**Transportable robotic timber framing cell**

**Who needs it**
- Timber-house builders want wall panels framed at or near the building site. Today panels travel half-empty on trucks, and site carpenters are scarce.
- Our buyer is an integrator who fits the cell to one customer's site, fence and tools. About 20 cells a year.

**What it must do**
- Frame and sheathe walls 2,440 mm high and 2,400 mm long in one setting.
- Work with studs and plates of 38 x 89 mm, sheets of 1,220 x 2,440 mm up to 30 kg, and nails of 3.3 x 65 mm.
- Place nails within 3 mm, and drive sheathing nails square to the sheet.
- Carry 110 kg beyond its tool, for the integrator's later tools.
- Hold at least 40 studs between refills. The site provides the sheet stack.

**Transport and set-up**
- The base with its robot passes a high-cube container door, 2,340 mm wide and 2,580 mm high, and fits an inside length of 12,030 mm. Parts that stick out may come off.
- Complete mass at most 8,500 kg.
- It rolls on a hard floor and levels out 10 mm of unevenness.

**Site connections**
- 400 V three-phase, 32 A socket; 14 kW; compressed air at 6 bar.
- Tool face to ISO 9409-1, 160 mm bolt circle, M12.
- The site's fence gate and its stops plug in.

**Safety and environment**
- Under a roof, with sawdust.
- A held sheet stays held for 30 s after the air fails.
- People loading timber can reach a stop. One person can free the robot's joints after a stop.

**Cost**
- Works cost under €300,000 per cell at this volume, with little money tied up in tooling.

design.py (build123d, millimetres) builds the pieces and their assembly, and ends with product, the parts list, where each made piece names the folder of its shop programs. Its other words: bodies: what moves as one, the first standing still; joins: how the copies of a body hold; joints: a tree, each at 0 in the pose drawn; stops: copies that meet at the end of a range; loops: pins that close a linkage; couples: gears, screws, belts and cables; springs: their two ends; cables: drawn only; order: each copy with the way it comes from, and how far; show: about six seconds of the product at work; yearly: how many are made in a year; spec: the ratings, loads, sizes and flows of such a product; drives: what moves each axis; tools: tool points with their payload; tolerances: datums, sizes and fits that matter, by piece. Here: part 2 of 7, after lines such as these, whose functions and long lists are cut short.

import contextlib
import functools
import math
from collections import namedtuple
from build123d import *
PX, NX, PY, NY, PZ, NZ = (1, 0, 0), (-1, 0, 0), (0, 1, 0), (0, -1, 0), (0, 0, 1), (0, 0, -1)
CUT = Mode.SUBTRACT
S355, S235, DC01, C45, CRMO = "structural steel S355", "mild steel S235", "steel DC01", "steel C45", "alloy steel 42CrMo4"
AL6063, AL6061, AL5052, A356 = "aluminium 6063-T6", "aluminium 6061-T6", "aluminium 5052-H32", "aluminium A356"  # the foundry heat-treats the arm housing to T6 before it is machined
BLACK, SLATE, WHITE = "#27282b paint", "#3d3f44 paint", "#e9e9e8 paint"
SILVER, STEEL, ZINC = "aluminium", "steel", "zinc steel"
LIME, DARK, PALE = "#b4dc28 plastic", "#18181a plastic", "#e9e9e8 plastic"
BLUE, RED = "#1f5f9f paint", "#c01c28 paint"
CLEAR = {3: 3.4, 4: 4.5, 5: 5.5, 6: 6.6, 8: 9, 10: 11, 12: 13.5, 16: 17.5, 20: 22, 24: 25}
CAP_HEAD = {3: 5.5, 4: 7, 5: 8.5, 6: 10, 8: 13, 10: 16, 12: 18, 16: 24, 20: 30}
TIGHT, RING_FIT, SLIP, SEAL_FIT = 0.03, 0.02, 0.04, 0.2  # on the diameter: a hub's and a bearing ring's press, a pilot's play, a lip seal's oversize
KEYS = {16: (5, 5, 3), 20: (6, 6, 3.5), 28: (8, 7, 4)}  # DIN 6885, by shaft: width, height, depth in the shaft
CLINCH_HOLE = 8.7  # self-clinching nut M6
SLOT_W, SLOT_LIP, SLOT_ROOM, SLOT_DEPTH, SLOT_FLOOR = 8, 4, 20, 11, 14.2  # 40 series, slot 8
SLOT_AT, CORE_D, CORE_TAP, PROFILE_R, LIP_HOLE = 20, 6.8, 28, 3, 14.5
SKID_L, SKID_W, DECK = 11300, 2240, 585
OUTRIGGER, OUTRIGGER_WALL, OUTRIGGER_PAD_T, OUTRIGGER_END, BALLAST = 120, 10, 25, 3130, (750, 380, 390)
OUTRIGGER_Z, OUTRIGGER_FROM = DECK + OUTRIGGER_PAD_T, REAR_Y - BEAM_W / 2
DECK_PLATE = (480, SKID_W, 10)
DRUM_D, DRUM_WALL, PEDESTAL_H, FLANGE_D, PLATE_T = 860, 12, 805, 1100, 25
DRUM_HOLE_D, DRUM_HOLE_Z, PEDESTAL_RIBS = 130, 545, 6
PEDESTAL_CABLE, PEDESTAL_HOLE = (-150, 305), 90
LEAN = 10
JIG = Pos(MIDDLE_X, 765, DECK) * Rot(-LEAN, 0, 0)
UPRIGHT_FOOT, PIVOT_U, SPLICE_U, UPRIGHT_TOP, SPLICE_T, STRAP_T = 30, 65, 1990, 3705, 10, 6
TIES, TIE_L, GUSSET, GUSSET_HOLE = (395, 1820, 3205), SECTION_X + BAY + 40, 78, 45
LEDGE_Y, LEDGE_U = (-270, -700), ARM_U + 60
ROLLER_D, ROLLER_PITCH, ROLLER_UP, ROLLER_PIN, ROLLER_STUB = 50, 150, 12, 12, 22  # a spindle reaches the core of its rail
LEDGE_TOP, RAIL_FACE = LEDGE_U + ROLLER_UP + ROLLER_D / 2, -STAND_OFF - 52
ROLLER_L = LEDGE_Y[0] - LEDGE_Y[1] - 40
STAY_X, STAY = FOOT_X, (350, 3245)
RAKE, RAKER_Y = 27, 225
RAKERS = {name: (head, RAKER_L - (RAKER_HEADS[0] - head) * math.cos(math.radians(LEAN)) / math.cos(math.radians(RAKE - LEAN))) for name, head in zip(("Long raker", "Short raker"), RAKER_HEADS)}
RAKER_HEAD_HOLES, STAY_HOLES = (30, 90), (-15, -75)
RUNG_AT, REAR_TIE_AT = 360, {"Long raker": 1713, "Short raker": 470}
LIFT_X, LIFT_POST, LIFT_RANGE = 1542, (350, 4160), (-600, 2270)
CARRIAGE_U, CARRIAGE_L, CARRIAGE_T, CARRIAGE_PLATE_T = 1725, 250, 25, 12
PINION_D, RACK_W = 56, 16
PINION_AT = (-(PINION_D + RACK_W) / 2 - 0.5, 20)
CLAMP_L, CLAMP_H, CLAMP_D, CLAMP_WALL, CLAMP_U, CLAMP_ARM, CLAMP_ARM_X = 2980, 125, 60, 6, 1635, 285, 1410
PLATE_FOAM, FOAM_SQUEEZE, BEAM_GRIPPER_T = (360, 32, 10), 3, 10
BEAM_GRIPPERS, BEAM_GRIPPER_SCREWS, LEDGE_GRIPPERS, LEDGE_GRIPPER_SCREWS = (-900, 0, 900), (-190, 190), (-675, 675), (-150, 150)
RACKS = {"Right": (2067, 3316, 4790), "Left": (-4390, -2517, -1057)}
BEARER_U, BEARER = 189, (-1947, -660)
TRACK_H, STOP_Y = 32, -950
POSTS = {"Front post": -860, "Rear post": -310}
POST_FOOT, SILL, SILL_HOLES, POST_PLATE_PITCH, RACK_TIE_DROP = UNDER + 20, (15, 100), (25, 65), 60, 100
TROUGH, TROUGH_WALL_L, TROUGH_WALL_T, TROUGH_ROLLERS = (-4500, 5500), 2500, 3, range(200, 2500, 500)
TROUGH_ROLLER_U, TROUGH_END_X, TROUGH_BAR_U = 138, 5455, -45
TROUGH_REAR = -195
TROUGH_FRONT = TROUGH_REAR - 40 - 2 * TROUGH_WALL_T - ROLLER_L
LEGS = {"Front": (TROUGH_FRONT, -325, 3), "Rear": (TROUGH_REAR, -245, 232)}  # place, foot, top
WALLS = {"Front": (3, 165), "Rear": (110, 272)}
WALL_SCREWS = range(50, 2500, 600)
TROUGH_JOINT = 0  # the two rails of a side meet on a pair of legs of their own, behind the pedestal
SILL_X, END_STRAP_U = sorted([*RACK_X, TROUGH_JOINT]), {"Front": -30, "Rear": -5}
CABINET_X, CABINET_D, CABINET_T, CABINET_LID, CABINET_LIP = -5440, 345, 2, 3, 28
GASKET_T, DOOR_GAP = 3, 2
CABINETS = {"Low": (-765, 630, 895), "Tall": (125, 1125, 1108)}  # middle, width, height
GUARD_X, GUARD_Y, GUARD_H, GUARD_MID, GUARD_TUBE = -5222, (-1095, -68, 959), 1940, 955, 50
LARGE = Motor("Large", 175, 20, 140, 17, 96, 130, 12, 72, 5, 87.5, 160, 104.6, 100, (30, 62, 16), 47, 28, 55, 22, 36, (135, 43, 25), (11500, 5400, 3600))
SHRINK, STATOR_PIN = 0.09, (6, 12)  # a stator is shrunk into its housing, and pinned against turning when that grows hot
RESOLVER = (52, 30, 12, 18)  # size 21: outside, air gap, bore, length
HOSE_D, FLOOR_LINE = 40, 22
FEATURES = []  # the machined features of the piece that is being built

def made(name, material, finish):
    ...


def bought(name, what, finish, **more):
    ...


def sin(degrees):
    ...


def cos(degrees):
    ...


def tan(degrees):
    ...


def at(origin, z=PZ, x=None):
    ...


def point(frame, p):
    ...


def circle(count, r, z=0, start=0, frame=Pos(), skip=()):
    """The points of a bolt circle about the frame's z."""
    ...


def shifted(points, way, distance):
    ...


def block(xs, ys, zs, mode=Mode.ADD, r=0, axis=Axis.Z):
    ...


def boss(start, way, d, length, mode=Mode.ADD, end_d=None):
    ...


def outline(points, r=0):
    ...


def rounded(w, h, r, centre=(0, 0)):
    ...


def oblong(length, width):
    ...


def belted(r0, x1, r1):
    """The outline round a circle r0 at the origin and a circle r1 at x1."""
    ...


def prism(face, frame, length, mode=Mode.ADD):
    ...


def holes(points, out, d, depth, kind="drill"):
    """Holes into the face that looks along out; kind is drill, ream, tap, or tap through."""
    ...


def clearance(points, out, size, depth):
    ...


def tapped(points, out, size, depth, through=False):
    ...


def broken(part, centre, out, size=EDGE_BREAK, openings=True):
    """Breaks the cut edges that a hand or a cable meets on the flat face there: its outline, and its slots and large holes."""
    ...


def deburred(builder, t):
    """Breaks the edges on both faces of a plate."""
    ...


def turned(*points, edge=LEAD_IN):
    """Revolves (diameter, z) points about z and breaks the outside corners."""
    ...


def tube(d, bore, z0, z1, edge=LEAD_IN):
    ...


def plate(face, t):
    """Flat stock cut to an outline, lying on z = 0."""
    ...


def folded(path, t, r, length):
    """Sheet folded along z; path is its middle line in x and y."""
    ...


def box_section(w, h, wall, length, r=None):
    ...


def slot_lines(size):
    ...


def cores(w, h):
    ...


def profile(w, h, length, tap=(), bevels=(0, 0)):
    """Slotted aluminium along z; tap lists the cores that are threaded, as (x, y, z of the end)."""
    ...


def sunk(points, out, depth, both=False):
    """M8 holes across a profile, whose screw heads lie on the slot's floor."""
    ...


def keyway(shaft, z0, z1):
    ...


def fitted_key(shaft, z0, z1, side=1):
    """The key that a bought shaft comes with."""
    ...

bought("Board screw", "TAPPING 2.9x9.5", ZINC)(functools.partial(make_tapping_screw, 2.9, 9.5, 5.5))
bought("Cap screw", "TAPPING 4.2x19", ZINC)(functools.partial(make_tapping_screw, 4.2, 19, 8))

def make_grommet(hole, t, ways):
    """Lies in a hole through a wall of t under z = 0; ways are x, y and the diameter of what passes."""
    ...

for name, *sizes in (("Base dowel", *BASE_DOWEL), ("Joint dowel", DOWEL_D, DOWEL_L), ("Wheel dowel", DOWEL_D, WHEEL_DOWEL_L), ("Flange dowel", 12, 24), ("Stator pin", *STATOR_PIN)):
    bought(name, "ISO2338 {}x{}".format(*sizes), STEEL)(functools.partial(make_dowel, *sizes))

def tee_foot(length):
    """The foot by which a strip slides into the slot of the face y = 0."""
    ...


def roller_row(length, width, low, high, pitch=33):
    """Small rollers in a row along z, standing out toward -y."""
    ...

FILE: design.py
@bought("Roller", "conveyor roller 50 x 390, black-coated steel tube on ball bearings, spindle 12, 2000 N", "#2c2c2e paint", material="steel", grams=1250)
def make_roller():
    half = ROLLER_L / 2
    side = [(0, half + ROLLER_STUB), (ROLLER_PIN, half + ROLLER_STUB), (ROLLER_PIN, half - 0.3), (20, half - 0.3), (20, half - 4), (ROLLER_D, half - 4)]
    with BuildPart() as p:
        turned(*side, *((d, -z) for d, z in side[::-1]), edge=0)
    return p.part


# The raking frames: a stay in the jig's plane, two rakers down to the outrigger, and a rung between them.
RAKER_DOWN = (0, sin(RAKE), -cos(RAKE))
RUNG_L = (RAKERS["Long raker"][0] - RAKERS["Short raker"][0]) * sin(RAKE) - 80
RUNG_ON = {"Short raker": RUNG_AT, "Long raker": RUNG_AT + (RAKERS["Long raker"][0] - RAKERS["Short raker"][0]) * cos(RAKE)}
RAKER_FOOT_HOLES = (25, 85)


@made("Stay", AL6063, SILVER)
def make_stay():
    with BuildPart() as p:
        profile(80, 80, STAY[1] - STAY[0])
        sunk([(40, SLOT_AT, head + u - STAY[0]) for head, _ in RAKERS.values() for u in STAY_HOLES], PX, 80)
    return p.part


def raker(name, rung_side):
    """Runs from its head along z; +y is toward the jig."""
    length = RAKERS[name][1]
    with BuildPart() as p:
        profile(80, 80, length)
        sunk([(40, SLOT_AT, z) for z in (*RAKER_HEAD_HOLES, *(length - h for h in RAKER_FOOT_HOLES))], PX, 80)
        sunk([(40, y, REAR_TIE_AT[name] + SLOT_AT) for y in slot_lines(80)], PX, 80, True)
        sunk([(x, 40 * rung_side, RUNG_ON[name] - SLOT_AT) for x in slot_lines(80)], (0, rung_side, 0), 80)
    return p.part


@made("Long raker", AL6063, SILVER)
def make_long_raker():
    return raker("Long raker", -1)


@made("Short raker", AL6063, SILVER)
def make_short_raker():
    return raker("Short raker", 1)


def spacer(length, rows=(SLOT_AT,)):
    with BuildPart() as p:
        profile(80, 80, length, [(x, y, z) for x in slot_lines(80) for y in rows for z in (0, length)])
    return p.part


@made("Rung", AL6063, SILVER)
def make_rung():
    return spacer(RUNG_L)


@made("Rear tie", AL6063, SILVER)
def make_rear_tie():
    return spacer(2 * STAY_X - 80)


@made("Raker plate", AL5052, SILVER)
def make_raker_plate():
    on_raker = [(RAKER_Y + s * sin(RAKE) - SLOT_AT * cos(RAKE), -s * cos(RAKE) - SLOT_AT * sin(RAKE)) for s in RAKER_HEAD_HOLES]
    with BuildPart() as p:
        plate(outline([(10, 15), (RAKER_Y + 30, 15), (RAKER_Y + 85, -100), (RAKER_Y + 20, -135), (10, -105)], 5), SPLICE_T)
        tapped([(y, u, SPLICE_T) for y, u in [(40 + SLOT_AT, u) for u in STAY_HOLES] + on_raker], PZ, 8, SPLICE_T, True)
    return p.part


def raker_frame(name, x):
    return JIG * at((x, RAKER_Y, RAKERS[name][0]), RAKER_DOWN, PX)


@made("Raker lug", S355, BLACK)
def make_raker_lug():
    """Stands on the outrigger; x = 0 is under the raker's end."""
    frame, length = raker_frame("Long raker", 0), RAKERS["Long raker"][1]
    end = point(frame, (0, 0, length))
    screws = [point(frame, (0, SLOT_AT, length - h)) for h in RAKER_FOOT_HOLES]
    with BuildPart() as p:
        plate(outline([(-100, 0), (60, 0), (0, 150), (-80, 150)]), SPLICE_T)
        tapped([(y - end[1], z - OUTRIGGER_Z - OUTRIGGER, SPLICE_T) for _, y, z in screws], PZ, 8, SPLICE_T, True)
    return p.part


# ================================================================ clamp beam and its two axes
LIFT_AXIS = "linear axis 80 x 80, stroke 2870, with carriage, hardened steel rack module 2 and pinion z 28"
LIFT_DRIVE = "servo gear motor 400 V 750 W, 54 N m at the shaft of its planetary stage, with resolver and holding brake"
CARRIAGE_SCREWS = [(x, u) for x in (-28, 28) for u in (-105, 105)]
GEARBOX_SCREWS = [(x, y) for x in (-46, 46) for y in (-20, 20)]
GUIDE = [(22, -1), (22, 4), (19, 4), (19, 10), (33, 10), (33, 4), (30, 4), (30, -1)]


@bought("Lift post", LIFT_AXIS, SILVER, material="aluminium", grams=36000)
def make_lift_post():
    low, high = (CARRIAGE_U + r + s * CARRIAGE_L / 2 for r, s in zip(LIFT_RANGE, (-1, 1)))
    with BuildPart() as p:
        block((-40, 40), (0, 80), LIFT_POST, r=PROFILE_R)
        block((-44, 44), (-20, 84), (high, LIFT_POST[1]), r=5)
        for side in (1, -1):
            prism(outline([(side * x, y) for x, y in GUIDE]), Pos(0, 0, low), high - low, CUT)
            block((side * 14, side * 38), (-20, 0), (low - 30, low))
            for y in (20, 60):
                block((side * 36, side * 41), (y - 4, y + 4), (LIFT_POST[0], high), CUT)
        tapped([(x, 80, u + s) for u in TIES for x in slot_lines(80) for s in slot_lines(80)], PY, 8, 16)
    return p.part


@bought("Lift rack", LIFT_AXIS, "#b4dc28 paint", material="steel")
def make_lift_rack():
    with BuildPart() as p:
        block((-RACK_W / 2, RACK_W / 2), (-12, 0), (LIFT_POST[0] + 15, CARRIAGE_U + LIFT_RANGE[1] + CARRIAGE_L / 2))
    return p.part


@bought("Lift pinion", LIFT_AXIS, STEEL, material="steel")
def make_lift_pinion():
    with BuildPart() as p:
        tube(PINION_D, 20 - TIGHT, 0, 14)
        keyway(20, 0, 14)
    return p.part


@bought("Lift carriage", LIFT_AXIS, SILVER, material="aluminium")
def make_lift_carriage():
    with BuildPart() as p:
        block((-40, 40), (-CARRIAGE_T, -0.1), (-CARRIAGE_L / 2, CARRIAGE_L / 2))
        for side in (1, -1):
            shoe = [(side * (x + math.copysign(0.05, 26 - x)), y + {-1: 0, 4: 0.05, 10: -0.05}[y]) for x, y in GUIDE]
            prism(outline(shoe), Pos(0, 0, -CARRIAGE_L / 2), CARRIAGE_L)
        block((-10, 10), (-14, 0), (-CARRIAGE_L, CARRIAGE_L), CUT)
        block((-41, 41), (-CARRIAGE_T, 0), (PINION_AT[1] - 32, PINION_AT[1] + 32), CUT)
        tapped([(x, -CARRIAGE_T, u) for x, u in CARRIAGE_SCREWS], NY, 8, 18)
    return p.part


CLAMP_ARM_SCREWS = [(CLAMP_ARM_X - LIFT_X + x, CLAMP_U - CARRIAGE_U + u) for x, u in cores(80, 80)]


@made("Carriage plate", S355, ZINC)
def make_carriage_plate():
    t = CARRIAGE_PLATE_T
    with BuildPart() as p:
        edge = outline([(-178, -135), (75, -135), (75, 125), (-178, 125)], 6)
        plate(Face(edge.outer_wire(), [Pos(PINION_AT) * Wire.make_circle(31)]), t)
        clearance([(x, u, t) for x, u in CARRIAGE_SCREWS + CLAMP_ARM_SCREWS], PZ, 8, t)
        tapped([(PINION_AT[0] + x, PINION_AT[1] + y, t) for x, y in GEARBOX_SCREWS], PZ, 6, t, True)
    return p.part


ADAPTER_T, GEARBOX_FLANGE = 22, 8


@made("Gearbox adapter", AL6061, RED)
def make_gearbox_adapter():
    with BuildPart() as p:
        tube(116, 62, 0, ADAPTER_T, 1)
        clearance([(x, y, ADAPTER_T) for x, y in GEARBOX_SCREWS], PZ, 6, ADAPTER_T)
    return p.part


LIFT_MOTOR_AT = (-55, 185)


def lift_gearbox(side):
    """The output points to -z; the motor stands above it, toward the jig's middle."""
    x, y = side * LIFT_MOTOR_AT[0], LIFT_MOTOR_AT[1]
    with BuildPart() as p:
        turned((20.1, 0), (114, 0), (114, GEARBOX_FLANGE), (86, GEARBOX_FLANGE), (86, 120), (70, 150), (0, 150), (0, 60), (20.1, 60))
        prism(belted(28, math.hypot(x, y), 34), Pos(0, 0, 70) * Rot(0, 0, math.degrees(math.atan2(y, x))), 60)
        clearance([(a, b, GEARBOX_FLANGE) for a, b in GEARBOX_SCREWS], PZ, 6, GEARBOX_FLANGE)
    return p.part


@bought("Right lift gearbox", LIFT_DRIVE, SILVER, material="aluminium", grams=4500)
def make_right_lift_gearbox():
    return lift_gearbox(1)


@bought("Left lift gearbox", LIFT_DRIVE, SILVER, material="aluminium", grams=4500)
def make_left_lift_gearbox():
    return lift_gearbox(-1)


@bought("Lift motor", LIFT_DRIVE, DARK, material="steel", grams=5500)
def make_lift_motor():
    with BuildPart() as p:
        tube(122, 0, 130, 225, 8)
    return p.part


@bought("Lift output shaft", LIFT_DRIVE, STEEL, material="steel")
def make_lift_output_shaft():
    with BuildPart() as p:
        tube(20, 0, end := 1 - ADAPTER_T - CARRIAGE_PLATE_T - CARRIAGE_T, 59.9)
        fitted_key(20, end + 1, end + 13)
    return p.part


LIFT_CABLE, CLIP_AT, LEDGE_AIR_CLIPS, BEAM_AIR_Y = (40 + 9, 20), (1400, 2470), (480, 720), 60


@bought("Cable clip", "cable clip for slot 8, for a cable of 10", DARK, material="PA6")
def make_cable_clip():
    """Stands in a slot that runs along x."""
    with BuildPart() as p:
        block((-8, 8), (-8, 8), (0, LIFT_CABLE[0] - 32), r=3, axis=Axis.X)
        block((-8, 8), (-SLOT_W / 2, SLOT_W / 2), (-SLOT_LIP, 1))
        boss((-8, 0, LIFT_CABLE[0] - 40), PX, 10.4, 16, CUT)
    return p.part


@made("Clamp arm", AL6063, SILVER)
def make_clamp_arm():
    """Holds the beam over the middle of an 89 plate. Clamping pulls its lower screws, with 4.5 kN each at the rated force."""
    return spacer(CLAMP_ARM, slot_lines(80))


CLAMP_PAD, CLAMP_PAD_AT = (375, 115, 20), (1255, 40)
CLAMP_PAD_SCREWS = [(x, -25) for x in (-150, 60)]


@made("Clamp beam", AL6063, SILVER)
def make_clamp_beam():
    """Runs along z; y is up the jig, and +x toward it. It lifts a wall's top plate off the ledge, carries it, and presses it onto the studs."""
    mid = CLAMP_L / 2
    arm = [(-CLAMP_D / 2, u, mid + side * CLAMP_ARM_X + x) for side in (1, -1) for x, u in cores(80, 80)]
    pads = [side * (CLAMP_PAD_AT[0] + x) for side in (1, -1) for x, _ in CLAMP_PAD_SCREWS]
    with BuildPart() as p:
        box_section(CLAMP_D, CLAMP_H, CLAMP_WALL, CLAMP_L)
        holes(arm, NX, LIP_HOLE, CLAMP_WALL)
        clearance(arm, NX, 8, CLAMP_D)
        tapped([(-CLAMP_D / 2, CLAMP_PAD_AT[1] + CLAMP_PAD_SCREWS[0][1], mid + x) for x in pads], NX, 6, CLAMP_WALL, True)
        holes([(0, -CLAMP_H / 2, mid + x) for x in BEAM_GRIPPERS], NY, 22, CLAMP_WALL)  # for the grippers' ejectors
        tapped([(0, -CLAMP_H / 2, mid + x + s) for x in BEAM_GRIPPERS for s in BEAM_GRIPPER_SCREWS], NY, 6, CLAMP_WALL, True)
    return p.part


PLATE_GRIPPER = "area vacuum gripper with its own ejector, check valves and vacuum switch, 6 bar, 250 N on planed timber"


@bought("Beam gripper", f"flat {PLATE_GRIPPER}", SILVER, grams=550)
def make_beam_gripper():
    """Lies on z = 0; its ejector stands in the beam."""
    with BuildPart() as p:
        block((-200, 200), (-20, 20), (0, BEAM_GRIPPER_T), r=4)
        boss((0, 0, 0), NZ, 20, 40)
        clearance([(x, 0, BEAM_GRIPPER_T) for x in BEAM_GRIPPER_SCREWS], PZ, 6, BEAM_GRIPPER_T)
    return p.part


LEDGE_GRIPPER_FACE, LEDGE_GRIPPER_H = RAIL_FACE + PLATE_FOAM[2] - FOAM_SQUEEZE - LEDGE_Y[0], 52


@bought("Ledge gripper", f"side-mounted {PLATE_GRIPPER}", SILVER, grams=1400)
def make_ledge_gripper():
    """Stands on the rear ledge rail, and reaches over the rollers' ends toward -y."""
    half = PLATE_FOAM[0] / 2
    with BuildPart() as p:
        block((-half, half), (-20, 20), (0, LEDGE_GRIPPER_H))
        block((-half, half), (LEDGE_GRIPPER_FACE, 0), (LEDGE_GRIPPER_H - PLATE_FOAM[1], LEDGE_GRIPPER_H))
        clearance([(x, 0, LEDGE_GRIPPER_H) for x in LEDGE_GRIPPER_SCREWS], PZ, 8, LEDGE_GRIPPER_H)
    return p.part


@bought("Plate gripper foam", "self-adhesive sealing foam {} x {} x {} for area vacuum grippers".format(*PLATE_FOAM), "black rubber", material="foam", grams=25)
def make_plate_gripper_foam():
    length, width, t = PLATE_FOAM
    with BuildPart() as p:
        extrude(rounded(length, width, 4), amount=t)
        for k in range(-3, 4):
            prism(rounded(40, 18, 6, (48 * k, 0)), Pos(), t, CUT)
    return p.part


@made("Clamp pad", "acetal (POM)", DARK)
def make_clamp_pad():
    w, h, t = CLAMP_PAD
    with BuildPart() as p:
        plate(rounded(w, h, 8), t)
        clearance([(side * x, y, t) for x, y in CLAMP_PAD_SCREWS for side in (1, -1)], PZ, 6, t)
        holes([(30 * k, y, t) for k in range(-5, 6) for y in (-44, -4, 18, 40)], PZ, 8, 3)
    return p.part


# ================================================================ racks and trough
def bearer_height(y):
    """The height of a bearer's middle line over y."""
    _, y0, z0 = point(JIG, (0, 0, BEARER_U))
    return z0 - (y - y0) * tan(LEAN)


def bearer_place(y):
    return (y - point(JIG, (0, 0, BEARER_U))[1]) / cos(LEAN)


@made("Bearer", AL6063, SILVER)
def make_bearer():
    with BuildPart() as p:
        profile(80, 40, BEARER[1] - BEARER[0])
        sunk([(-40, 0, bearer_place(y) - BEARER[0]) for y in POSTS.values()], NX, 80)
    return p.part


TRACK = "roller track for slot 8, 36 x 30, 1287 long"


@bought("Bearer track", TRACK, SILVER, material="aluminium")
def make_bearer_track():
    length = BEARER[1] - BEARER[0]
    with BuildPart() as p:
        block((-18, 18), (-26, 0), (0, length))
        block((-16, 16), (-26, -3), (0, length), CUT)
        tee_foot(length)
    return p.part


@bought("Track rollers", TRACK, DARK, material="acetal", grams=500)
def make_track_rollers():
    length = BEARER[1] - BEARER[0]
    with BuildPart() as p:
        block((-16, 16), (-27, -3), (0, length))
        roller_row(length, 28, 27, TRACK_H)
    return p.part


def post(y):
    top = bearer_height(y) - POST_FOOT
    with BuildPart() as p:
        profile(80, 40, top - 20 / cos(LEAN), bevels=(0, -LEAN))
        sunk([(40, 0, z) for z in (*SILL_HOLES, top - POST_PLATE_PITCH)], PX, 80)
    return p.part


@made("Front post", AL6063, SILVER)
def make_front_post():
    return post(POSTS["Front post"])


@made("Rear post", AL6063, SILVER)
def make_rear_post():
    return post(POSTS["Rear post"])


@made("Post plate", AL5052, SILVER)
def make_post_plate():
    with BuildPart() as p:
        plate(rounded(36, POST_PLATE_PITCH + 28, 4, (0, -POST_PLATE_PITCH / 2)), SPLICE_T)
        tapped([(0, y, SPLICE_T) for y in (0, -POST_PLATE_PITCH)], PZ, 8, SPLICE_T, True)
    return p.part


def rack_tie(xs):
    with BuildPart() as p:
        profile(40, 40, xs[-1] - xs[0] + 80)
        clearance([(0, 20, x - xs[0] + 40 + SLOT_AT) for x in xs], PY, 8, 40)
    return p.part


@made("Right rack tie", AL6063, SILVER)
def make_right_rack_tie():
    return rack_tie(RACKS["Right"])


@made("Left rack tie", AL6063, SILVER)
def make_left_rack_tie():
    return rack_tie(RACKS["Left"])


def trough_leg(which, out):
    _, foot, top = LEGS[which]
    with BuildPart() as p:
        profile(80, 40, top - foot, [(x, 0, top - foot) for x in slot_lines(80)])
        sunk([(40, 0, z) for z in SILL_HOLES], PX, 80)
        sunk([(SLOT_AT, 20 * out[1], TROUGH_BAR_U - foot)], out, 40)
    return p.part


@made("Front trough leg", AL6063, SILVER)
def make_front_trough_leg():
    return trough_leg("Front", NY)


@made("Rear trough leg", AL6063, SILVER)
def make_rear_trough_leg():
    return trough_leg("Rear", PY)


def end_leg_foot(which):
    return LEGS[which][0] * tan(LEAN)


def end_leg(which):
    length = LEGS[which][2] - end_leg_foot(which)
    with BuildPart() as p:
        profile(40, 40, length, [(0, 0, length)], (LEAN, 0))
    return p.part


@made("Front end leg", AL6063, SILVER)
def make_front_end_leg():
    return end_leg("Front")


@made("Rear end leg", AL6063, SILVER)
def make_rear_end_leg():
    return end_leg("Rear")


@made("Trough bar", AL6063, SILVER)
def make_trough_bar():
    length = TROUGH_REAR - TROUGH_FRONT - 40
    with BuildPart() as p:
        profile(40, 40, length, [(0, 0, 0), (0, 0, length)])
    return p.part


@made("End strap", AL5052, SILVER)
def make_end_strap():
    """Ties the trough's two end legs; x runs toward the jig's back."""
    ends = [(LEGS[which][0], u) for which, u in END_STRAP_U.items()]
    with BuildPart() as p:
        plate(outline([(y + 20 * side, u + 18 * up) for (y, u), side in zip(ends, (-1, 1)) for up in (-side, side)], 3), STRAP_T)
        clearance([(*q, STRAP_T) for q in ends], PZ, 8, STRAP_T)
    return p.part


TROUGH_SCREWS = [x + SLOT_AT for x in SILL_X] + [TROUGH_JOINT - SLOT_AT, TROUGH_END_X]


def trough_rail(start, end):
    with BuildPart() as p:
        profile(40, 40, end - start)
        sunk([(0, 20, x - start) for x in TROUGH_SCREWS if start < x < end], PY, 40)
    return p.part


@made("Left trough rail", AL6063, SILVER)
def make_left_trough_rail():
    return trough_rail(TROUGH[0], TROUGH_JOINT)


@made("Right trough rail", AL6063, SILVER)
def make_right_trough_rail():
    return trough_rail(TROUGH_JOINT, TROUGH[1])


def trough_wall(which):
    low, high = WALLS[which]
    spindles = [Pos(x, TROUGH_ROLLER_U) * Wire.make_circle(ROLLER_PIN / 2 + 0.15) for x in TROUGH_ROLLERS]
    screws = [Pos(x, LEGS[which][2] + 20) * Wire.make_circle(CLEAR[8] / 2) for x in WALL_SCREWS]
    with BuildPart() as p:
        edge = rounded(TROUGH_WALL_L - 1, high - low, 3, (TROUGH_WALL_L / 2, (low + high) / 2))
        plate(Face(edge.outer_wire(), spindles + screws), TROUGH_WALL_T)
        deburred(p, TROUGH_WALL_T)
    return p.part


@made("Front trough wall", AL5052, SILVER)
def make_front_trough_wall():
    return trough_wall("Front")


@made("Rear trough wall", AL5052, SILVER)
def make_rear_trough_wall():
    return trough_wall("Rear")

# ================================================================ cabinets and guard
DECK_X = (DECK_PLATE[0] - SKID_L) / 2
CABLE_HOLE, CABLE_HOLE_X = 100, 84
MOUNT_X, MOUNT_T = 150, 6
# What passes each cabinet's floor: x, y and diameter
ENTRIES = {"Tall": {"hose": (0, 22, FLOOR_LINE), "brakes": (22, -28, 8), "power": (-28, -8, 14), "signals": (-8, -10, 8), "right lift": (10, -12, 10), "left lift": (30, -8, 10), "earth": (-16, -30, 6), "skid earth": (4, -32, 6),
                    "beam air": (27, 13, 10), "ledge air": (-26, 15, 10), "stops": (22, 32, 8)},
           "Low": {"arm power": (20, -14, 24), "arm signals": (-20, -20, 12), "power": (-24, 16, 14), "signals": (-2, 26, 8), "brakes": (-2, 6, 8), "earth": (20, 22, 6)}}
MONITOR_LEAD, MONITOR_HOLE = (-110, 0), 20
# Earth points, across and up on a mounting plate and on a door, and under the deck
PLATE_EARTH, DOOR_EARTH, DECK_EARTH = (-200, 110), (-200, 330), (-5300, 330)
FAN, FAN_AT, FAN_PITCH = 119, (-200, 200), 104.8
MONITOR_SCREWS = [(x, y) for x in (-37.5, 37.5) for y in (-37.5, 37.5)]


def cabinet_feet(which):
    return [(x, side * (CABINETS[which][1] / 2 - 70)) for x in (-110, 50) for side in (1, -1)]


@made("Cabinet deck", S355, BLACK)
def make_cabinet_deck():
    w, d, t = DECK_PLATE
    with BuildPart() as p:
        plate(Face(rounded(w, d, 0).outer_wire(), [Pos(CABINET_X + CABLE_HOLE_X - DECK_X, y) * Wire.make_circle(CABLE_HOLE / 2) for y, _, _ in CABINETS.values()]), t)
        deburred(p, t)
        tapped([(CABINET_X + x - DECK_X, CABINETS[which][0] + y, t) for which in CABINETS for x, y in cabinet_feet(which)], PZ, 8, t, True)
        tapped([(DECK_EARTH[0] - DECK_X, DECK_EARTH[1], 0)], NZ, 6, t, True)
    return p.part


def door_screws(which):
    _, w, h = CABINETS[which]
    return [(side * (w / 2 - 17), z) for side in (1, -1) for z in (80, h / 2, h - 80)]


HINGE_IN, HINGE_BACK, HINGE_SCREWS, HINGE_LEAF = 45, 35, (-18, 18), 3
VENT_ROWS, VENT_PITCH = 4, 16


def hinge_heights(which):
    return 200, CABINETS[which][2] - 200


def vent_heights(which):
    """The middles of the vents at a door's foot and at its head."""
    return 84, CABINETS[which][2] - 86


def hinge_screws(which):
    """On the door, across and up; and on the side wall, forward and up."""
    heights = [z + s for z in hinge_heights(which) for s in HINGE_SCREWS]
    return [(HINGE_IN - CABINETS[which][1] / 2, z) for z in heights], [(CABINET_D / 2 + DOOR_GAP - HINGE_BACK, z) for z in heights]


def cabinet_shell(which, bores=()):
    """Back, sides and the lips that carry the door, which faces -x. Bores are (place, diameter) in the side that it hangs on."""
    _, w, h = CABINETS[which]
    x, y = (CABINET_D - CABINET_T) / 2, (w - CABINET_T) / 2
    with BuildPart() as p:
        folded([(-x, CABINET_LIP - y), (-x, -y), (x, -y), (x, y), (-x, y), (-x, y - CABINET_LIP)], CABINET_T, 2, h - 2 * CABINET_LID)
        holes([(-CABINET_D / 2, y, z - CABINET_LID) for y, z in door_screws(which)], NX, CLINCH_HOLE, CABINET_T)
        for (a, z), d in [*bores, *((q, CLINCH_HOLE) for q in hinge_screws(which)[1])]:
            holes([(-a, w / 2, z - CABINET_LID)], PY, d, CABINET_T)
        if which == "Low":
            holes([(a, -w / 2, z - CABINET_LID) for a, z in SIDE_COVER_SCREWS], NY, CLINCH_HOLE, CABINET_T)
    return p.part


def cabinet_lip(which):
    """Closes the door's seat at the foot and at the head."""
    with BuildPart() as p:
        plate(rounded(CABINETS[which][1] - CABINET_T - 2 * CABINET_LIP, CABINET_LIP - CABINET_LID, 0), CABINET_T)
    return p.part


def door_gasket(which):
    """As it is when free; the door's screws squeeze it by a third."""
    _, w, h = CABINETS[which]
    screws = [Pos(q) * Wire.make_circle(4) for q in door_screws(which)]
    with BuildPart() as p:
        prism(Face(rounded(w - 12, h - 14, 4, (0, h / 2)).outer_wire(), [rounded(w - 2 * CABINET_LIP, h - 2 * CABINET_LIP + 2, 4, (0, h / 2)).outer_wire(), *screws]), Pos(0, 0, -GASKET_T), GASKET_T)
    return p.part


for which in CABINETS:
    made(f"{which} cabinet lip", DC01, SLATE)(functools.partial(cabinet_lip, which))
    bought(f"{which} door gasket", f"self-adhesive foam gasket, EPDM {GASKET_T} thick, for the {which.lower()} door", "black rubber", material="foam")(functools.partial(door_gasket, which))


@bought("Vent filter", "self-adhesive frame 390 x 80 with a changeable filter mat, IP54", "#c4c5c6 plastic", grams=110)
def make_vent_filter():
    with BuildPart() as p:
        block((-195, 195), (-40, 40), (-12, 0), r=4)
        block((-185, 185), (-30, 30), (-2, 0), CUT)
    return p.part


# The hinges are drawn shut, at the cabinet's corner: x across the door, y up, z out
HINGE = "corner hinge for enclosures, 60 high, 120 degrees, 50 kg a pair"
KNUCKLE = (6, 9)


@bought("Hinge side leaf", HINGE, ZINC, material="steel")
def make_hinge_side_leaf():
    x, z = KNUCKLE
    with BuildPart() as p:
        block((-HINGE_LEAF, 0), (-30, 30), (-HINGE_BACK - 12, z + 2))
        for side in (1, -1):
            boss((x, side * 30, z), (0, -side, 0), 12, 14.8)
            block((-1, x), (side * 30, side * 15.2), (z - 3, z + 2))
        boss((x, -30, z), PY, 6, 60)
        clearance([(-HINGE_LEAF, s, -HINGE_BACK) for s in HINGE_SCREWS], NX, 6, HINGE_LEAF)
    return p.part


@bought("Hinge door leaf", HINGE, ZINC, material="steel")
def make_hinge_door_leaf():
    (x, z), top = KNUCKLE, CABINET_T + HINGE_LEAF
    with BuildPart() as p:
        block((14, HINGE_IN + 12), (-30, 30), (CABINET_T, top))
        block((x, 16), (-15, 15), (CABINET_T, z))
        boss((x, -15, z), PY, 11.4, 30)
        boss((x, -15, z), PY, 6.1, 30, CUT)
        clearance([(HINGE_IN, s, top) for s in HINGE_SCREWS], PZ, 6, HINGE_LEAF)
    return p.part


def cabinet_floor(which):
    with BuildPart() as p:
        screws = [Pos(q) * Wire.make_circle(CLEAR[8] / 2) for q in cabinet_feet(which)]
        plate(Face(rounded(CABINET_D, CABINETS[which][1], 4).outer_wire(), [Pos(CABLE_HOLE_X, 0) * Wire.make_circle(CABLE_HOLE / 2), *screws]), CABINET_LID)
    return p.part


def square(middle, pitch):
    return [(middle[0] + x * pitch / 2, middle[1] + y * pitch / 2) for x in (-1, 1) for y in (-1, 1)]


def cabinet_door(which, bores, slots=()):
    """Lies with x across the cabinet and y up; vents run along its foot and its head. Bores are (place, diameter)."""
    _, w, h = CABINETS[which]
    vents = [rounded(160, 6, 2.9, (x, z + VENT_PITCH * (k - (VENT_ROWS - 1) / 2))).outer_wire() for x in (-100, 100) for z in vent_heights(which) for k in range(VENT_ROWS)]
    bores = [*bores, (DOOR_EARTH, CLEAR[6]), *((q, 8) for q in door_screws(which)), *((q, CLINCH_HOLE) for q in hinge_screws(which)[0])]
    with BuildPart() as p:
        plate(Face(rounded(w - 6, h - 10, 6, (0, h / 2)).outer_wire(), [*vents, *slots, *(Pos(q) * Wire.make_circle(d / 2) for q, d in bores)]), CABINET_T)
        deburred(p, CABINET_T)
    return p.part


# What each cabinet holds: name, description, width, height, depth, kg, place across and up
CONTROLS = {
    "Low": [("Arm drive unit", "six-axis servo drive with rectifier and brake chopper, 400 V 13 kVA, three axes of 60 A peak and three of 30 A peak, safe torque off", 460, 300, 230, 24, 0, 340),
            ("Braking resistor", "braking resistor 20 ohm in an aluminium case, 400 W, 15 kJ a stop, with thermal switch", 400, 50, 40, 1.8, 0, 825),
            ("Arm computer", "robot main computer with safety board, 24 V 90 W", 460, 200, 200, 7, 0, 680)],
    "Tall": [("Breaker block", "circuit breakers 400 V 32 A, residual current device type B, 24 V fuses, terminals and earth bar", 260, 120, 90, 2.5, -330, 900),
             ("Contactor pair", "two four-pole safety contactors 400 V 40 A, with mirror contacts, coils 24 V", 160, 120, 120, 2, 0, 900),
             ("Power supply", "power supply 400 V to 24 V 20 A", 110, 130, 130, 1.6, 300, 900),
             ("Safety controller", "safety controller with remote I/O and network switch, 24 V 15 W", 300, 120, 110, 1.5, -300, 620),
             ("Beam drive", "two-axis servo drive 400 V 2 x 0.75 kW, safe torque off, brake outputs", 140, 240, 180, 3.5, 30, 560),
             ("Vision computer", "fanless industrial computer 24 V 60 W", 220, 200, 90, 3, 320, 560),
             ("Air unit", "filter regulator 6 bar, with a safety dump valve 24 V 4 W on its working line, check valve and pressure switch on the tool's holding line, and check valve and two bistable valves on that of the plate grippers", 260, 130, 90, 3.5, 320, 310)]}
RECEIVER, RECEIVER_AT, RECEIVER_SCREWS = (200, 350), (-250, 365), [(x, y) for x in (-90, 90) for y in (-112, 112)]
ROOF_RECEIVER_Y, ROOF_RECEIVER_LEAD = -200, (0, -490)  # the plate grippers' own receiver stands on the tall cabinet
ROOF_NUTS = {"Low": MONITOR_SCREWS, "Tall": [(b, ROOF_RECEIVER_Y + a) for a, b in RECEIVER_SCREWS]}
DOOR_SWITCHES = {"Stop button": (-400, 760), "Release key": (-320, 760), "Mode switch": (-240, 760), "Reset button": (-160, 760), "Main switch": (-330, 1000)}
# Power, air, the fence and the pendant come in by the tall cabinet's fixed rear side, forward and up
SIDE_PORTS, PANEL_HOLE = {"Air inlet": (50, 180), "Air silencer": (-30, 180), "Fence socket": (-20, 260), "Pendant socket": (100, 440)}, 22.3
INLET_AT, INLET_PITCH, INLET_HOLE = (30, 330), 60, 56  # IEC 60309, 32 A
PENDANT, PENDANT_AT, HOLDER_SCREWS = (190, 280, 52), (20, 570), [(x, -20) for x in (-70, 70)]
STOP_POSTS, STOP_Z, STATION_SCREWS, STATION_FOOT = (RACKS["Left"][1], RACKS["Right"][0], RACKS["Right"][2]), 820, (-52, 52), 6  # a stop button on these front posts
SIDE_COVER_SCREWS = [(x, z) for x in (-140, 0, 140) for z in (75, CABINETS["Low"][2] - 28)]
HANDLE_L, HANDLE_H, HANDLE_Y = 250, 40, 285


def control_screws(w):
    return [(side * (w / 2 + 10), 0) for side in (1, -1)]


def make_control(w, h, depth):
    with BuildPart() as p:
        block((-w / 2, w / 2), (-h / 2, h / 2), (0, depth), r=3)
        block((-w / 2 - 20, w / 2 + 20), (-h / 3, h / 3), (0, 3))
        for k in range(int(w // 50)):
            block((12 - w / 2 + 50 * k, 48 - w / 2 + 50 * k), (8 - h / 2, 24 - h / 2), (depth, depth + 10))
        clearance([(x, y, 3) for x, y in control_screws(w)], PZ, 6, 3)
    return p.part


for name, what, w, h, depth, kg, *_ in CONTROLS["Low"] + CONTROLS["Tall"]:
    bought(name, what, "#8d9196 paint", grams=1000 * kg)(functools.partial(make_control, w, h, depth))


def mounting_plate(which):
    _, w, h = CABINETS[which]
    with BuildPart() as p:
        plate(rounded(w - 2 * CABINET_T - 60, h - 2 * CABINET_LID, 0, (0, h / 2)), MOUNT_T)
        tapped([(y + a, z + b, MOUNT_T) for _, _, width, _, _, _, y, z in CONTROLS[which] for a, b in control_screws(width)] + [(*PLATE_EARTH, MOUNT_T)], PZ, 6, MOUNT_T, True)
        if which == "Tall":
            tapped([(RECEIVER_AT[0] + a, RECEIVER_AT[1] + b, MOUNT_T) for a, b in RECEIVER_SCREWS], PZ, 6, MOUNT_T, True)
    return p.part


@made("Low cabinet shell", DC01, SLATE)
def make_low_cabinet_shell():
    return cabinet_shell("Low")


@made("Tall cabinet shell", DC01, SLATE)
def make_tall_cabinet_shell():
    return cabinet_shell("Tall", [(INLET_AT, INLET_HOLE), *((q, CLEAR[4]) for q in square(INLET_AT, INLET_PITCH)), *((q, PANEL_HOLE) for q in SIDE_PORTS.values()),
                                  *(((PENDANT_AT[0] + a, PENDANT_AT[1] + b), CLEAR[6]) for a, b in HOLDER_SCREWS)])


@made("Low cabinet floor", DC01, SLATE)
def make_low_cabinet_floor():
    return cabinet_floor("Low")


@made("Tall cabinet floor", DC01, SLATE)
def make_tall_cabinet_floor():
    return cabinet_floor("Tall")


@made("Low cabinet roof", DC01, SLATE)
def make_low_cabinet_roof():
    with BuildPart() as p:
        plate(Face(rounded(CABINET_D, CABINETS["Low"][1], 4).outer_wire(), [Pos(MONITOR_LEAD) * Wire.make_circle(MONITOR_HOLE / 2)]), CABINET_LID)
        broken(p.part, (0, 0, CABINET_LID), PZ)
        holes([(x, y, CABINET_LID) for x, y in MONITOR_SCREWS], PZ, CLINCH_HOLE, CABINET_LID)
        clearance([(x * HANDLE_L / 2, y * HANDLE_Y, CABINET_LID) for x in (-1, 1) for y in (-1, 1)], PZ, 6, CABINET_LID)
    return p.part


@made("Side cover", DC01, SLATE)
def make_side_cover():
    """On the low cabinet's outer side, with y up."""
    top = CABINETS["Low"][2] - 6
    with BuildPart() as p:
        plate(rounded(CABINET_D - 12, top - 55, 30, (0, (top + 55) / 2)), CABINET_T)
        deburred(p, CABINET_T)
        clearance([(*q, CABINET_T) for q in SIDE_COVER_SCREWS], PZ, 6, CABINET_T)
    return p.part


@bought("Cabinet handle", f"bow handle {HANDLE_L} x {HANDLE_H}, with two M6 threads", SLATE, material="aluminium")
def make_cabinet_handle():
    half, top = HANDLE_L / 2, HANDLE_H - 8
    with BuildPart() as p:
        bow = Wire.make_polygon([(-half, 0, 0), (-half, 0, top), (half, 0, top), (half, 0, 0)], close=False)
        sweep(Pos(-half, 0) * Face(Wire.make_circle(8)), bow.fillet_2d(16, [v for v in bow.vertices() if v.Z > 1]))
        tapped([(x, 0, 0) for x in (-half, half)], NZ, 6, 14)
    return p.part


@made("Tall cabinet roof", DC01, SLATE)
def make_tall_cabinet_roof():
    with BuildPart() as p:
        plate(Face(rounded(CABINET_D, CABINETS["Tall"][1], 4).outer_wire(), [Pos(ROOF_RECEIVER_LEAD) * Wire.make_circle(MONITOR_HOLE / 2)]), CABINET_LID)
        broken(p.part, (0, 0, CABINET_LID), PZ)  # the lower edge lies in the weld
        holes([(x, y, CABINET_LID) for x, y in ROOF_NUTS["Tall"]], PZ, CLINCH_HOLE, CABINET_LID)
    return p.part


@made("Low cabinet door", DC01, SLATE)
def make_low_cabinet_door():
    grille = [rounded(2 * math.sqrt(56 ** 2 - v ** 2) - 6, 6, 2.9, (FAN_AT[0], FAN_AT[1] + v)).outer_wire() for v in range(-45, 46, 9)]
    return cabinet_door("Low", [(q, CLEAR[4]) for q in square(FAN_AT, FAN_PITCH)], grille)


@made("Tall cabinet door", DC01, SLATE)
def make_tall_cabinet_door():
    return cabinet_door("Tall", [(q, PANEL_HOLE) for q in DOOR_SWITCHES.values()])


@made("Low mounting plate", S235, SLATE)
def make_low_mounting_plate():
    return mounting_plate("Low")


@made("Tall mounting plate", S235, SLATE)
def make_tall_mounting_plate():
    return mounting_plate("Tall")


def panel_switch(knob):
    with BuildPart() as p:  # for a 22 mm panel hole
        turned((0, -45), (20, -45), (20, -12), (22, -12), (22, 0), (30, 0), (30, 8), (20, 8), (20, 16), (knob, 16), (knob, 24), (knob - 10, 30), (0, 30), edge=0)
    return p.part


SWITCH_THREAD = {"d": 22, "pitch": 1, "from": [0, 0, 0], "to": [0, 0, -12]}


@bought("Switch nut", "ring nut M22 x 1 for panel switches", DARK, material="PA6", threads=[{"male": False, **SWITCH_THREAD, "to": [0, 0, -7]}])
def make_switch_nut():
    with BuildPart() as p:
        tube(30, 22, -7, 0)
    return p.part


@bought("Stop button", "emergency stop button 22 mm, two normally closed contacts, 24 V", "#c01c28 plastic", grams=80, threads=[{"male": True, **SWITCH_THREAD}])
def make_stop_button():
    return panel_switch(40)


@bought("Main switch", "door isolator switch 22 mm, three poles, 400 V 40 A", DARK, grams=180, threads=[{"male": True, **SWITCH_THREAD}])
def make_main_switch():
    return panel_switch(34)


bought("Air inlet", "bulkhead air coupling 22 mm, 8 bar", SILVER, grams=150, threads=[{"male": True, **SWITCH_THREAD}])(functools.partial(panel_switch, 26))
bought("Air silencer", "bulkhead exhaust silencer 22 mm, for the dump valve and the filter's drain", DARK, grams=60, threads=[{"male": True, **SWITCH_THREAD}])(functools.partial(panel_switch, 28))
for name, what, finish, knob in (("Release key", "key switch 22 mm, latching in both positions, key removable in both, two poles, 24 V 10 A", SILVER, 24),
                                 ("Mode switch", "key selector switch 22 mm, automatic and teach, two poles, 24 V", SILVER, 24),
                                 ("Reset button", "push button 22 mm, one normally open contact, 24 V", "#1f5f9f plastic", 26),
                                 ("Fence socket", "keyed panel socket 22 mm, 12 poles, 24 V, for the fence's gate switch, gate lock and stop buttons", DARK, 26),
                                 ("Pendant socket", "keyed panel socket 22 mm, 17 poles, 24 V and network, with its plug", DARK, 26)):
    bought(name, what, finish, grams=90, threads=[{"male": True, **SWITCH_THREAD}])(functools.partial(panel_switch, knob))


@bought("Pendant", "teach pendant with three-position enabling switch and emergency stop, 24 V 10 W, on a lead of 15 m", "#3d3f44 plastic", grams=1000)
def make_pendant():
    """Stands on y = 0, with its back on z = 0."""
    w, h, t = PENDANT
    with BuildPart() as p:
        block((-w / 2, w / 2), (0, h), (0, t - 10), r=16)
        block((20 - w / 2, w / 2 - 20), (90, h - 60), (t - 12, t), CUT, 4)
        boss((w / 2 - 35, h - 32, t - 10), PZ, 32, 10)
    return p.part


@bought("Pendant holder", "wall pocket for a teach pendant", DARK, material="PA6", grams=300)
def make_pendant_holder():
    w, _, t = PENDANT
    with BuildPart() as p:
        block((-w / 2 - 4, w / 2 + 4), (-36, 0), (0, 3))
        block((-w / 2 - 4, w / 2 + 4), (-4, 80), (0, t - 3))
        block((-w / 2 - 1, w / 2 + 1), (0, 80), (3, t - 6), CUT)
        block((-8, 8), (-4, 80), (16, t), CUT)  # lets the lead by
        clearance([(*q, 3) for q in HOLDER_SCREWS], PZ, 6, 3)
    return p.part


@bought("Stop station", "emergency stop button in a box, two normally closed contacts, 24 V, with two glands", "#c01c28 plastic", grams=260)
def make_stop_station():
    """Lies on z = 0, with its glands toward -y."""
    with BuildPart() as p:
        block((-18, 18), (-64, 64), (0, STATION_FOOT), r=4)
        block((-34, 34), (-36, 36), (0, 50), r=6)
        boss((0, 0, 50), PZ, 22, 12)
        boss((0, 0, 62), PZ, 40, 14, end_d=32)
        for x in (-20, 20):
            boss((x, -36, 30), NY, 16, 16)
        clearance([(0, y, STATION_FOOT) for y in STATION_SCREWS], PZ, 8, STATION_FOOT)
    return p.part


@bought("Air receiver", "air receiver 10 L, 11 bar, with feet, safety valve and drain cock", BLUE, grams=4800)
def make_air_receiver():
    """Lies along x, with its feet on z = 0."""
    d, length = RECEIVER
    with BuildPart() as p:
        boss((-length / 2, 0, d / 2 + 4), PX, d, length)
        fillet(p.edges().filter_by(GeomType.CIRCLE), 45)
        for x in {x for x, _ in RECEIVER_SCREWS}:
            block((x - 15, x + 15), (-122, 122), (0, 3))
            block((x - 15, x + 15), (-50, 50), (0, 25))
        clearance([(*q, 3) for q in RECEIVER_SCREWS], PZ, 6, 3)
    return p.part


@bought("Supply inlet", "flanged inlet IEC 60309, 3P+N+PE, 400 V 32 A", "#c01c28 plastic", grams=220)
def make_supply_inlet():
    with BuildPart() as p:
        turned((0, -45), (INLET_HOLE - 1, -45), (INLET_HOLE - 1, 0), (64, 0), (64, 30), (52, 30), (52, -16), (0, -16), edge=0)
        prism(rounded(75, 75, 6) - Face(Wire.make_circle(28)), Pos(), 6)
        for q in circle(5, 15, -16):
            boss(q, PZ, 6, 36)
        clearance([(x, y, 6) for x, y in square((0, 0), INLET_PITCH)], PZ, 4, 6)
    return p.part


@bought("Cabinet fan", "axial fan 119 x 119 x 38, 24 V 6 W, with filter and finger guard", DARK, grams=350)
def make_cabinet_fan():
    with BuildPart() as p:
        extrude(rounded(FAN, FAN, 5), amount=38)
        prism(Face(Wire.make_circle(FAN / 2 - 3), [Wire.make_circle(24)]), Pos(), 38, CUT)
        for a in (0, 90):
            prism(rounded(FAN - 2, 5, 0), Rot(0, 0, a) * Pos(0, 0, 34), 4)
        tapped([(x, y, 0) for x, y in square((0, 0), FAN_PITCH)], NZ, 4, 12)
    return p.part


@bought("Earth lug", "ring terminal M6 for 10 mm2, on bare metal", "copper", material="copper")
def make_earth_lug():
    with BuildPart() as p:
        plate(belted(6, 14, 4) - Face(Wire.make_circle(CLEAR[6] / 2)), 1)
        boss((11, 0, 3.6), PX, 7, 12)
    return p.part


for which, ways in ENTRIES.items():
    bought(f"{which} cable entry", f"split cable entry with strain relief, for a hole of {CABLE_HOLE}, with {len(ways)} inserts", "black rubber", material="rubber")(
        functools.partial(make_grommet, CABLE_HOLE, CABINET_LID + DECK_PLATE[2], list(ways.values())))
bought("Monitor grommet", f"split grommet for a hole of {MONITOR_HOLE}", "black rubber", material="rubber")(functools.partial(make_grommet, MONITOR_HOLE, CABINET_LID, [(0, 0, 8)]))
bought("Pedestal grommet", f"edge grommet for a hole of {PEDESTAL_HOLE}", "black rubber", material="rubber")(functools.partial(make_grommet, PEDESTAL_HOLE, PLATE_T, [(0, 0, PEDESTAL_HOLE - 6)]))


@bought("Drum grommet", f"edge grommet for a hole of {DRUM_HOLE_D}", "black rubber", material="rubber")
def make_drum_grommet():
    with BuildPart() as p:
        tube(DRUM_HOLE_D + 2, DRUM_HOLE_D - 12, -DRUM_WALL - 7, 1, 1.5)
    return p.part


@bought("Monitor", "monitor 29 inch on a screw-down stand, 24 V 35 W", "#0c0c0d plastic", grams=6500)
def make_monitor():
    with BuildPart() as p:
        block((-55, 55), (-60, 60), (0, 7), r=10)
        block((-12, 20), (-22, 22), (0, 260))
        block((-27, -7), (-324, 324), (45, 393), r=4, axis=Axis.X)
        block((-10, 4), (-170, 170), (110, 320), r=6, axis=Axis.X)
        clearance([(x, y, 7) for x, y in MONITOR_SCREWS], PZ, 6, 7)
    return p.part


def guard_tube(length):
    with BuildPart() as p:
        box_section(GUARD_TUBE, GUARD_TUBE, 3, length)
    return p.part


@made("Guard post", S235, BLACK)
def make_guard_post():
    return guard_tube(GUARD_H - GUARD_TUBE)


@made("Guard top", S235, BLACK)
def make_guard_top():
    return guard_tube(GUARD_Y[2] - GUARD_Y[0] + GUARD_TUBE)


@made("Guard rail", S235, BLACK)
def make_guard_rail():
    return guard_tube(GUARD_Y[1] - GUARD_Y[0] - GUARD_TUBE)


# ================================================================ servo motors: the shaft points to +z, the flange's face is z = 0
REGISTER, SPIGOT_H, SEAL_W, WAVE_H, CAP_STEP, SOCKET_THREAD, MOTOR_PAD_D = 3, 4, 7, 2, 8, 16, 244


def stations(m):
    """The ends of a motor's flange, housing, rear shield and cover."""
    return [-sum((m.shield, m.body, m.rear, m.cover)[:k + 1]) for k in range(4)]


def octagon(m):
    a, b = m.frame / 2, (m.bolt_at / cos(45) - CAP_HEAD[m.bolt] / 2 - 1.5) / cos(45) - m.frame / 2
    return outline([point(Rot(0, 0, turn), (a, side * b, 0)) for turn in range(0, 360, 90) for side in (-1, 1)])


def tie_screws(m, z):
    return circle(4, m.tie_r, z, 22.5)


def tie_channels(m):
    return [Pos(q) * Wire.make_circle((CLEAR[m.tie] + 0.5) / 2) for q in tie_screws(m, 0)]


def tie_length(m):
    return 10 * ((-stations(m)[3] - CAP_STEP - 3) // 10)


def brake_screws(m, z):
    return circle(3, m.brake[0] / 2 - 7, z, 30)


def motor_screws(m, frame=Pos(), z=0):
    return circle(4, m.bolt_at / cos(45), z, 45, frame)


def from_blank(face, z0, z1, section):
    """Keeps what lies within the outline of the bar or plate that the piece is turned from."""
    prism(face, Pos(0, 0, z0 - 1), z1 - z0 + 2, Mode.INTERSECT)
    FEATURES.append({"kind": "blank", "face": face, "section": section})


def make_motor_flange(m):
    d, z = 1.45 * m.frame, -m.shield
    seat_z = z - REGISTER + m.bearing[2]
    with BuildPart() as p:
        turned((m.seal, SPIGOT_H), (m.spigot - SLIP, SPIGOT_H), (m.spigot - SLIP, 0), (d, 0), (d, z), (m.stator - SLIP, z), (m.stator - SLIP, z - REGISTER),
               (m.bearing[1] - RING_FIT, z - REGISTER), (m.bearing[1] - RING_FIT, seat_z), (m.seal - 4, seat_z), (m.seal - 4, SPIGOT_H - SEAL_W), (m.seal, SPIGOT_H - SEAL_W))
        from_blank(rounded(m.frame, m.frame, 8), z - REGISTER, SPIGOT_H, {"type": "rect", "w": m.frame, "h": m.frame, "r": 8})
        clearance(motor_screws(m), PZ, m.bolt, m.shield)
        tapped(tie_screws(m, z), NZ, m.tie, m.shield, True)
    return p.part


def stator_pin(m):
    return (m.frame / 2, 0, sum(stations(m)[:2]) / 2)


def make_motor_housing(m):
    top, end = stations(m)[:2]
    with BuildPart() as p:
        tube(1.2 * m.frame, m.stator, end, top)
        voids = [Wire.make_circle(m.stator / 2 - 1), *tie_channels(m)]
        from_blank(section := Face(octagon(m).outer_wire(), voids), end, top, {"type": "polygon", "face": section, "bore": m.stator - 2})
        holes([stator_pin(m)], PX, STATOR_PIN[0], (m.frame - m.stator) / 2 + 1, "ream")
    return p.part


def make_motor_shield(m):
    _, top, end, _ = stations(m)
    d, bore, seat_z = 1.2 * m.frame, m.bearing[1] + RING_FIT, top + REGISTER - m.bearing[2] - WAVE_H  # the rear bearing floats on a wave spring
    pilot, rim = m.stator - 6 - SLIP, end + REGISTER  # centres the cover, and with it the resolver
    with BuildPart() as p:
        turned((bore, top + REGISTER), (m.stator - SLIP, top + REGISTER), (m.stator - SLIP, top), (d, top), (d, rim), (pilot, rim), (pilot, end), (m.seal - 4, end), (m.seal - 4, seat_z), (bore, seat_z))
        from_blank(octagon(m), end, top + REGISTER, {"type": "plate"})
        clearance(tie_screws(m, rim), NZ, m.tie, m.rear - REGISTER)
        tapped(brake_screws(m, end), NZ, m.tie, m.rear + REGISTER, True)
        holes([(-m.brake[0] / 2 + 6, 0, end)], NZ, 8, m.rear + REGISTER)  # the winding's leads
    return p.part


def resolver_z(m):
    return stations(m)[3] + 6


def motor_socket(m):
    end = stations(m)[3]
    return ((-m.frame / 2, 0, end + m.cover - 30), NX) if m is LARGE else ((-37, 0, end), NZ)


def make_motor_cover(m):
    top, end = stations(m)[2] + REGISTER, stations(m)[3]
    d, cap, floor = 1.2 * m.frame, 2 * m.tie_r - CAP_HEAD[m.tie] - 2, resolver_z(m)
    with BuildPart() as p:
        turned((m.stator - 6, top), (d, top), (d, end + CAP_STEP), (cap, end + CAP_STEP), (cap, end + 3), (cap - 6, end), (0, end),
               (0, floor), (RESOLVER[0], floor), (RESOLVER[0], floor + RESOLVER[3]), (m.stator - 6, floor + RESOLVER[3]))
        from_blank(section := Face(octagon(m).outer_wire(), tie_channels(m)), end, top, {"type": "polygon", "face": section})
        where, out = motor_socket(m)
        tapped([where], out, SOCKET_THREAD, 14 if m is LARGE else 6 + RESOLVER[3], True)
        if m is LARGE:
            holes([point(TERMINAL_LID, (0, 0, 0))], PY, 26, 14)
            tapped([point(TERMINAL_LID, q) for q in TERMINAL_SCREWS], PY, 4, 16, True)
    return p.part


TERMINAL_LID, TERMINAL_SCREWS = at((0, LARGE.frame / 2, stations(LARGE)[2] - 36), PY, PX), [(x, y, 0) for x in (-22, 22) for y in (-26, 26)]


@made("Terminal lid", AL5052, WHITE)
def make_terminal_lid():
    """Closes the hole through which a large motor's leads are joined."""
    with BuildPart() as p:
        plate(rounded(60, 68, 5), 2)
        clearance(shifted(TERMINAL_SCREWS, PZ, 2), PZ, 4, 2)
    return p.part


def key_place(m):
    return at((m.shaft / 2 - KEYS[m.shaft][2], 0, m.end - 2 - m.key / 2), PX, PZ)


def shaft_steps(m):
    """Each diameter and where it begins: drive end, bearing, rotor, bearing, brake, resolver."""
    top, end, rear, _ = stations(m)
    journal = m.bearing[0] + RING_FIT / 2
    return [(m.shaft, m.end), (journal, 6), (m.hub + TIGHT, top - REGISTER), (journal, end + REGISTER), (m.brake[2] + TIGHT, rear), (RESOLVER[2] - SLIP, rear - m.brake[1]), (0, resolver_z(m) + 1)]


def make_motor_shaft(m):
    steps, width = shaft_steps(m), KEYS[m.shaft][0]
    with BuildPart() as p:
        turned((0, m.end), *(q for (d, z0), (_, z1) in zip(steps, steps[1:]) for q in ((d, z0), (d, z1))), steps[-1])
        prism(oblong(m.key, width), key_place(m), width, CUT)
        FEATURES.append({"kind": "keyseat", "motor": m})
        if m is LARGE:
            tapped([(0, 0, m.end)], PZ, 8, 20)
    return p.part


def make_key(m):
    width, height, _ = KEYS[m.shaft]
    with BuildPart() as p:
        extrude(oblong(m.key, width), amount=height, dir=PZ)
    return p.part


def make_stator(m):
    middle, head = sum(stations(m)[:2]) / 2, (m.body - 2 * REGISTER - m.stack) / 2 - 2
    half = [(m.stator + SHRINK, m.stack / 2), (m.stator - 10, m.stack / 2), (m.stator - 10, m.stack / 2 + head), (m.rotor + 8, m.stack / 2 + head), (m.rotor + 8, m.stack / 2), (m.rotor + 1.2, m.stack / 2)]
    with BuildPart() as p:
        turned(*((d, middle + z) for d, z in half), *((d, middle - z) for d, z in half[::-1]))
        holes([stator_pin(m)], PX, *STATOR_PIN)
    return p.part


def make_ring(d, bore, z0, z1):
    with BuildPart() as p:
        tube(d, bore, z0, z1, 0.3)
    return p.part


def make_lip_seal(shaft, bore, z0, z1):
    """As it is when free: over size in its bore, and with a lip under the shaft's size."""
    lip = (z0 + z1) / 2
    with BuildPart() as p:
        turned((shaft + 2, z0), (bore + SEAL_FIT, z0), (bore + SEAL_FIT, z1), (shaft + 2, z1), (shaft - 4 * SEAL_FIT, lip), edge=0)
    return p.part
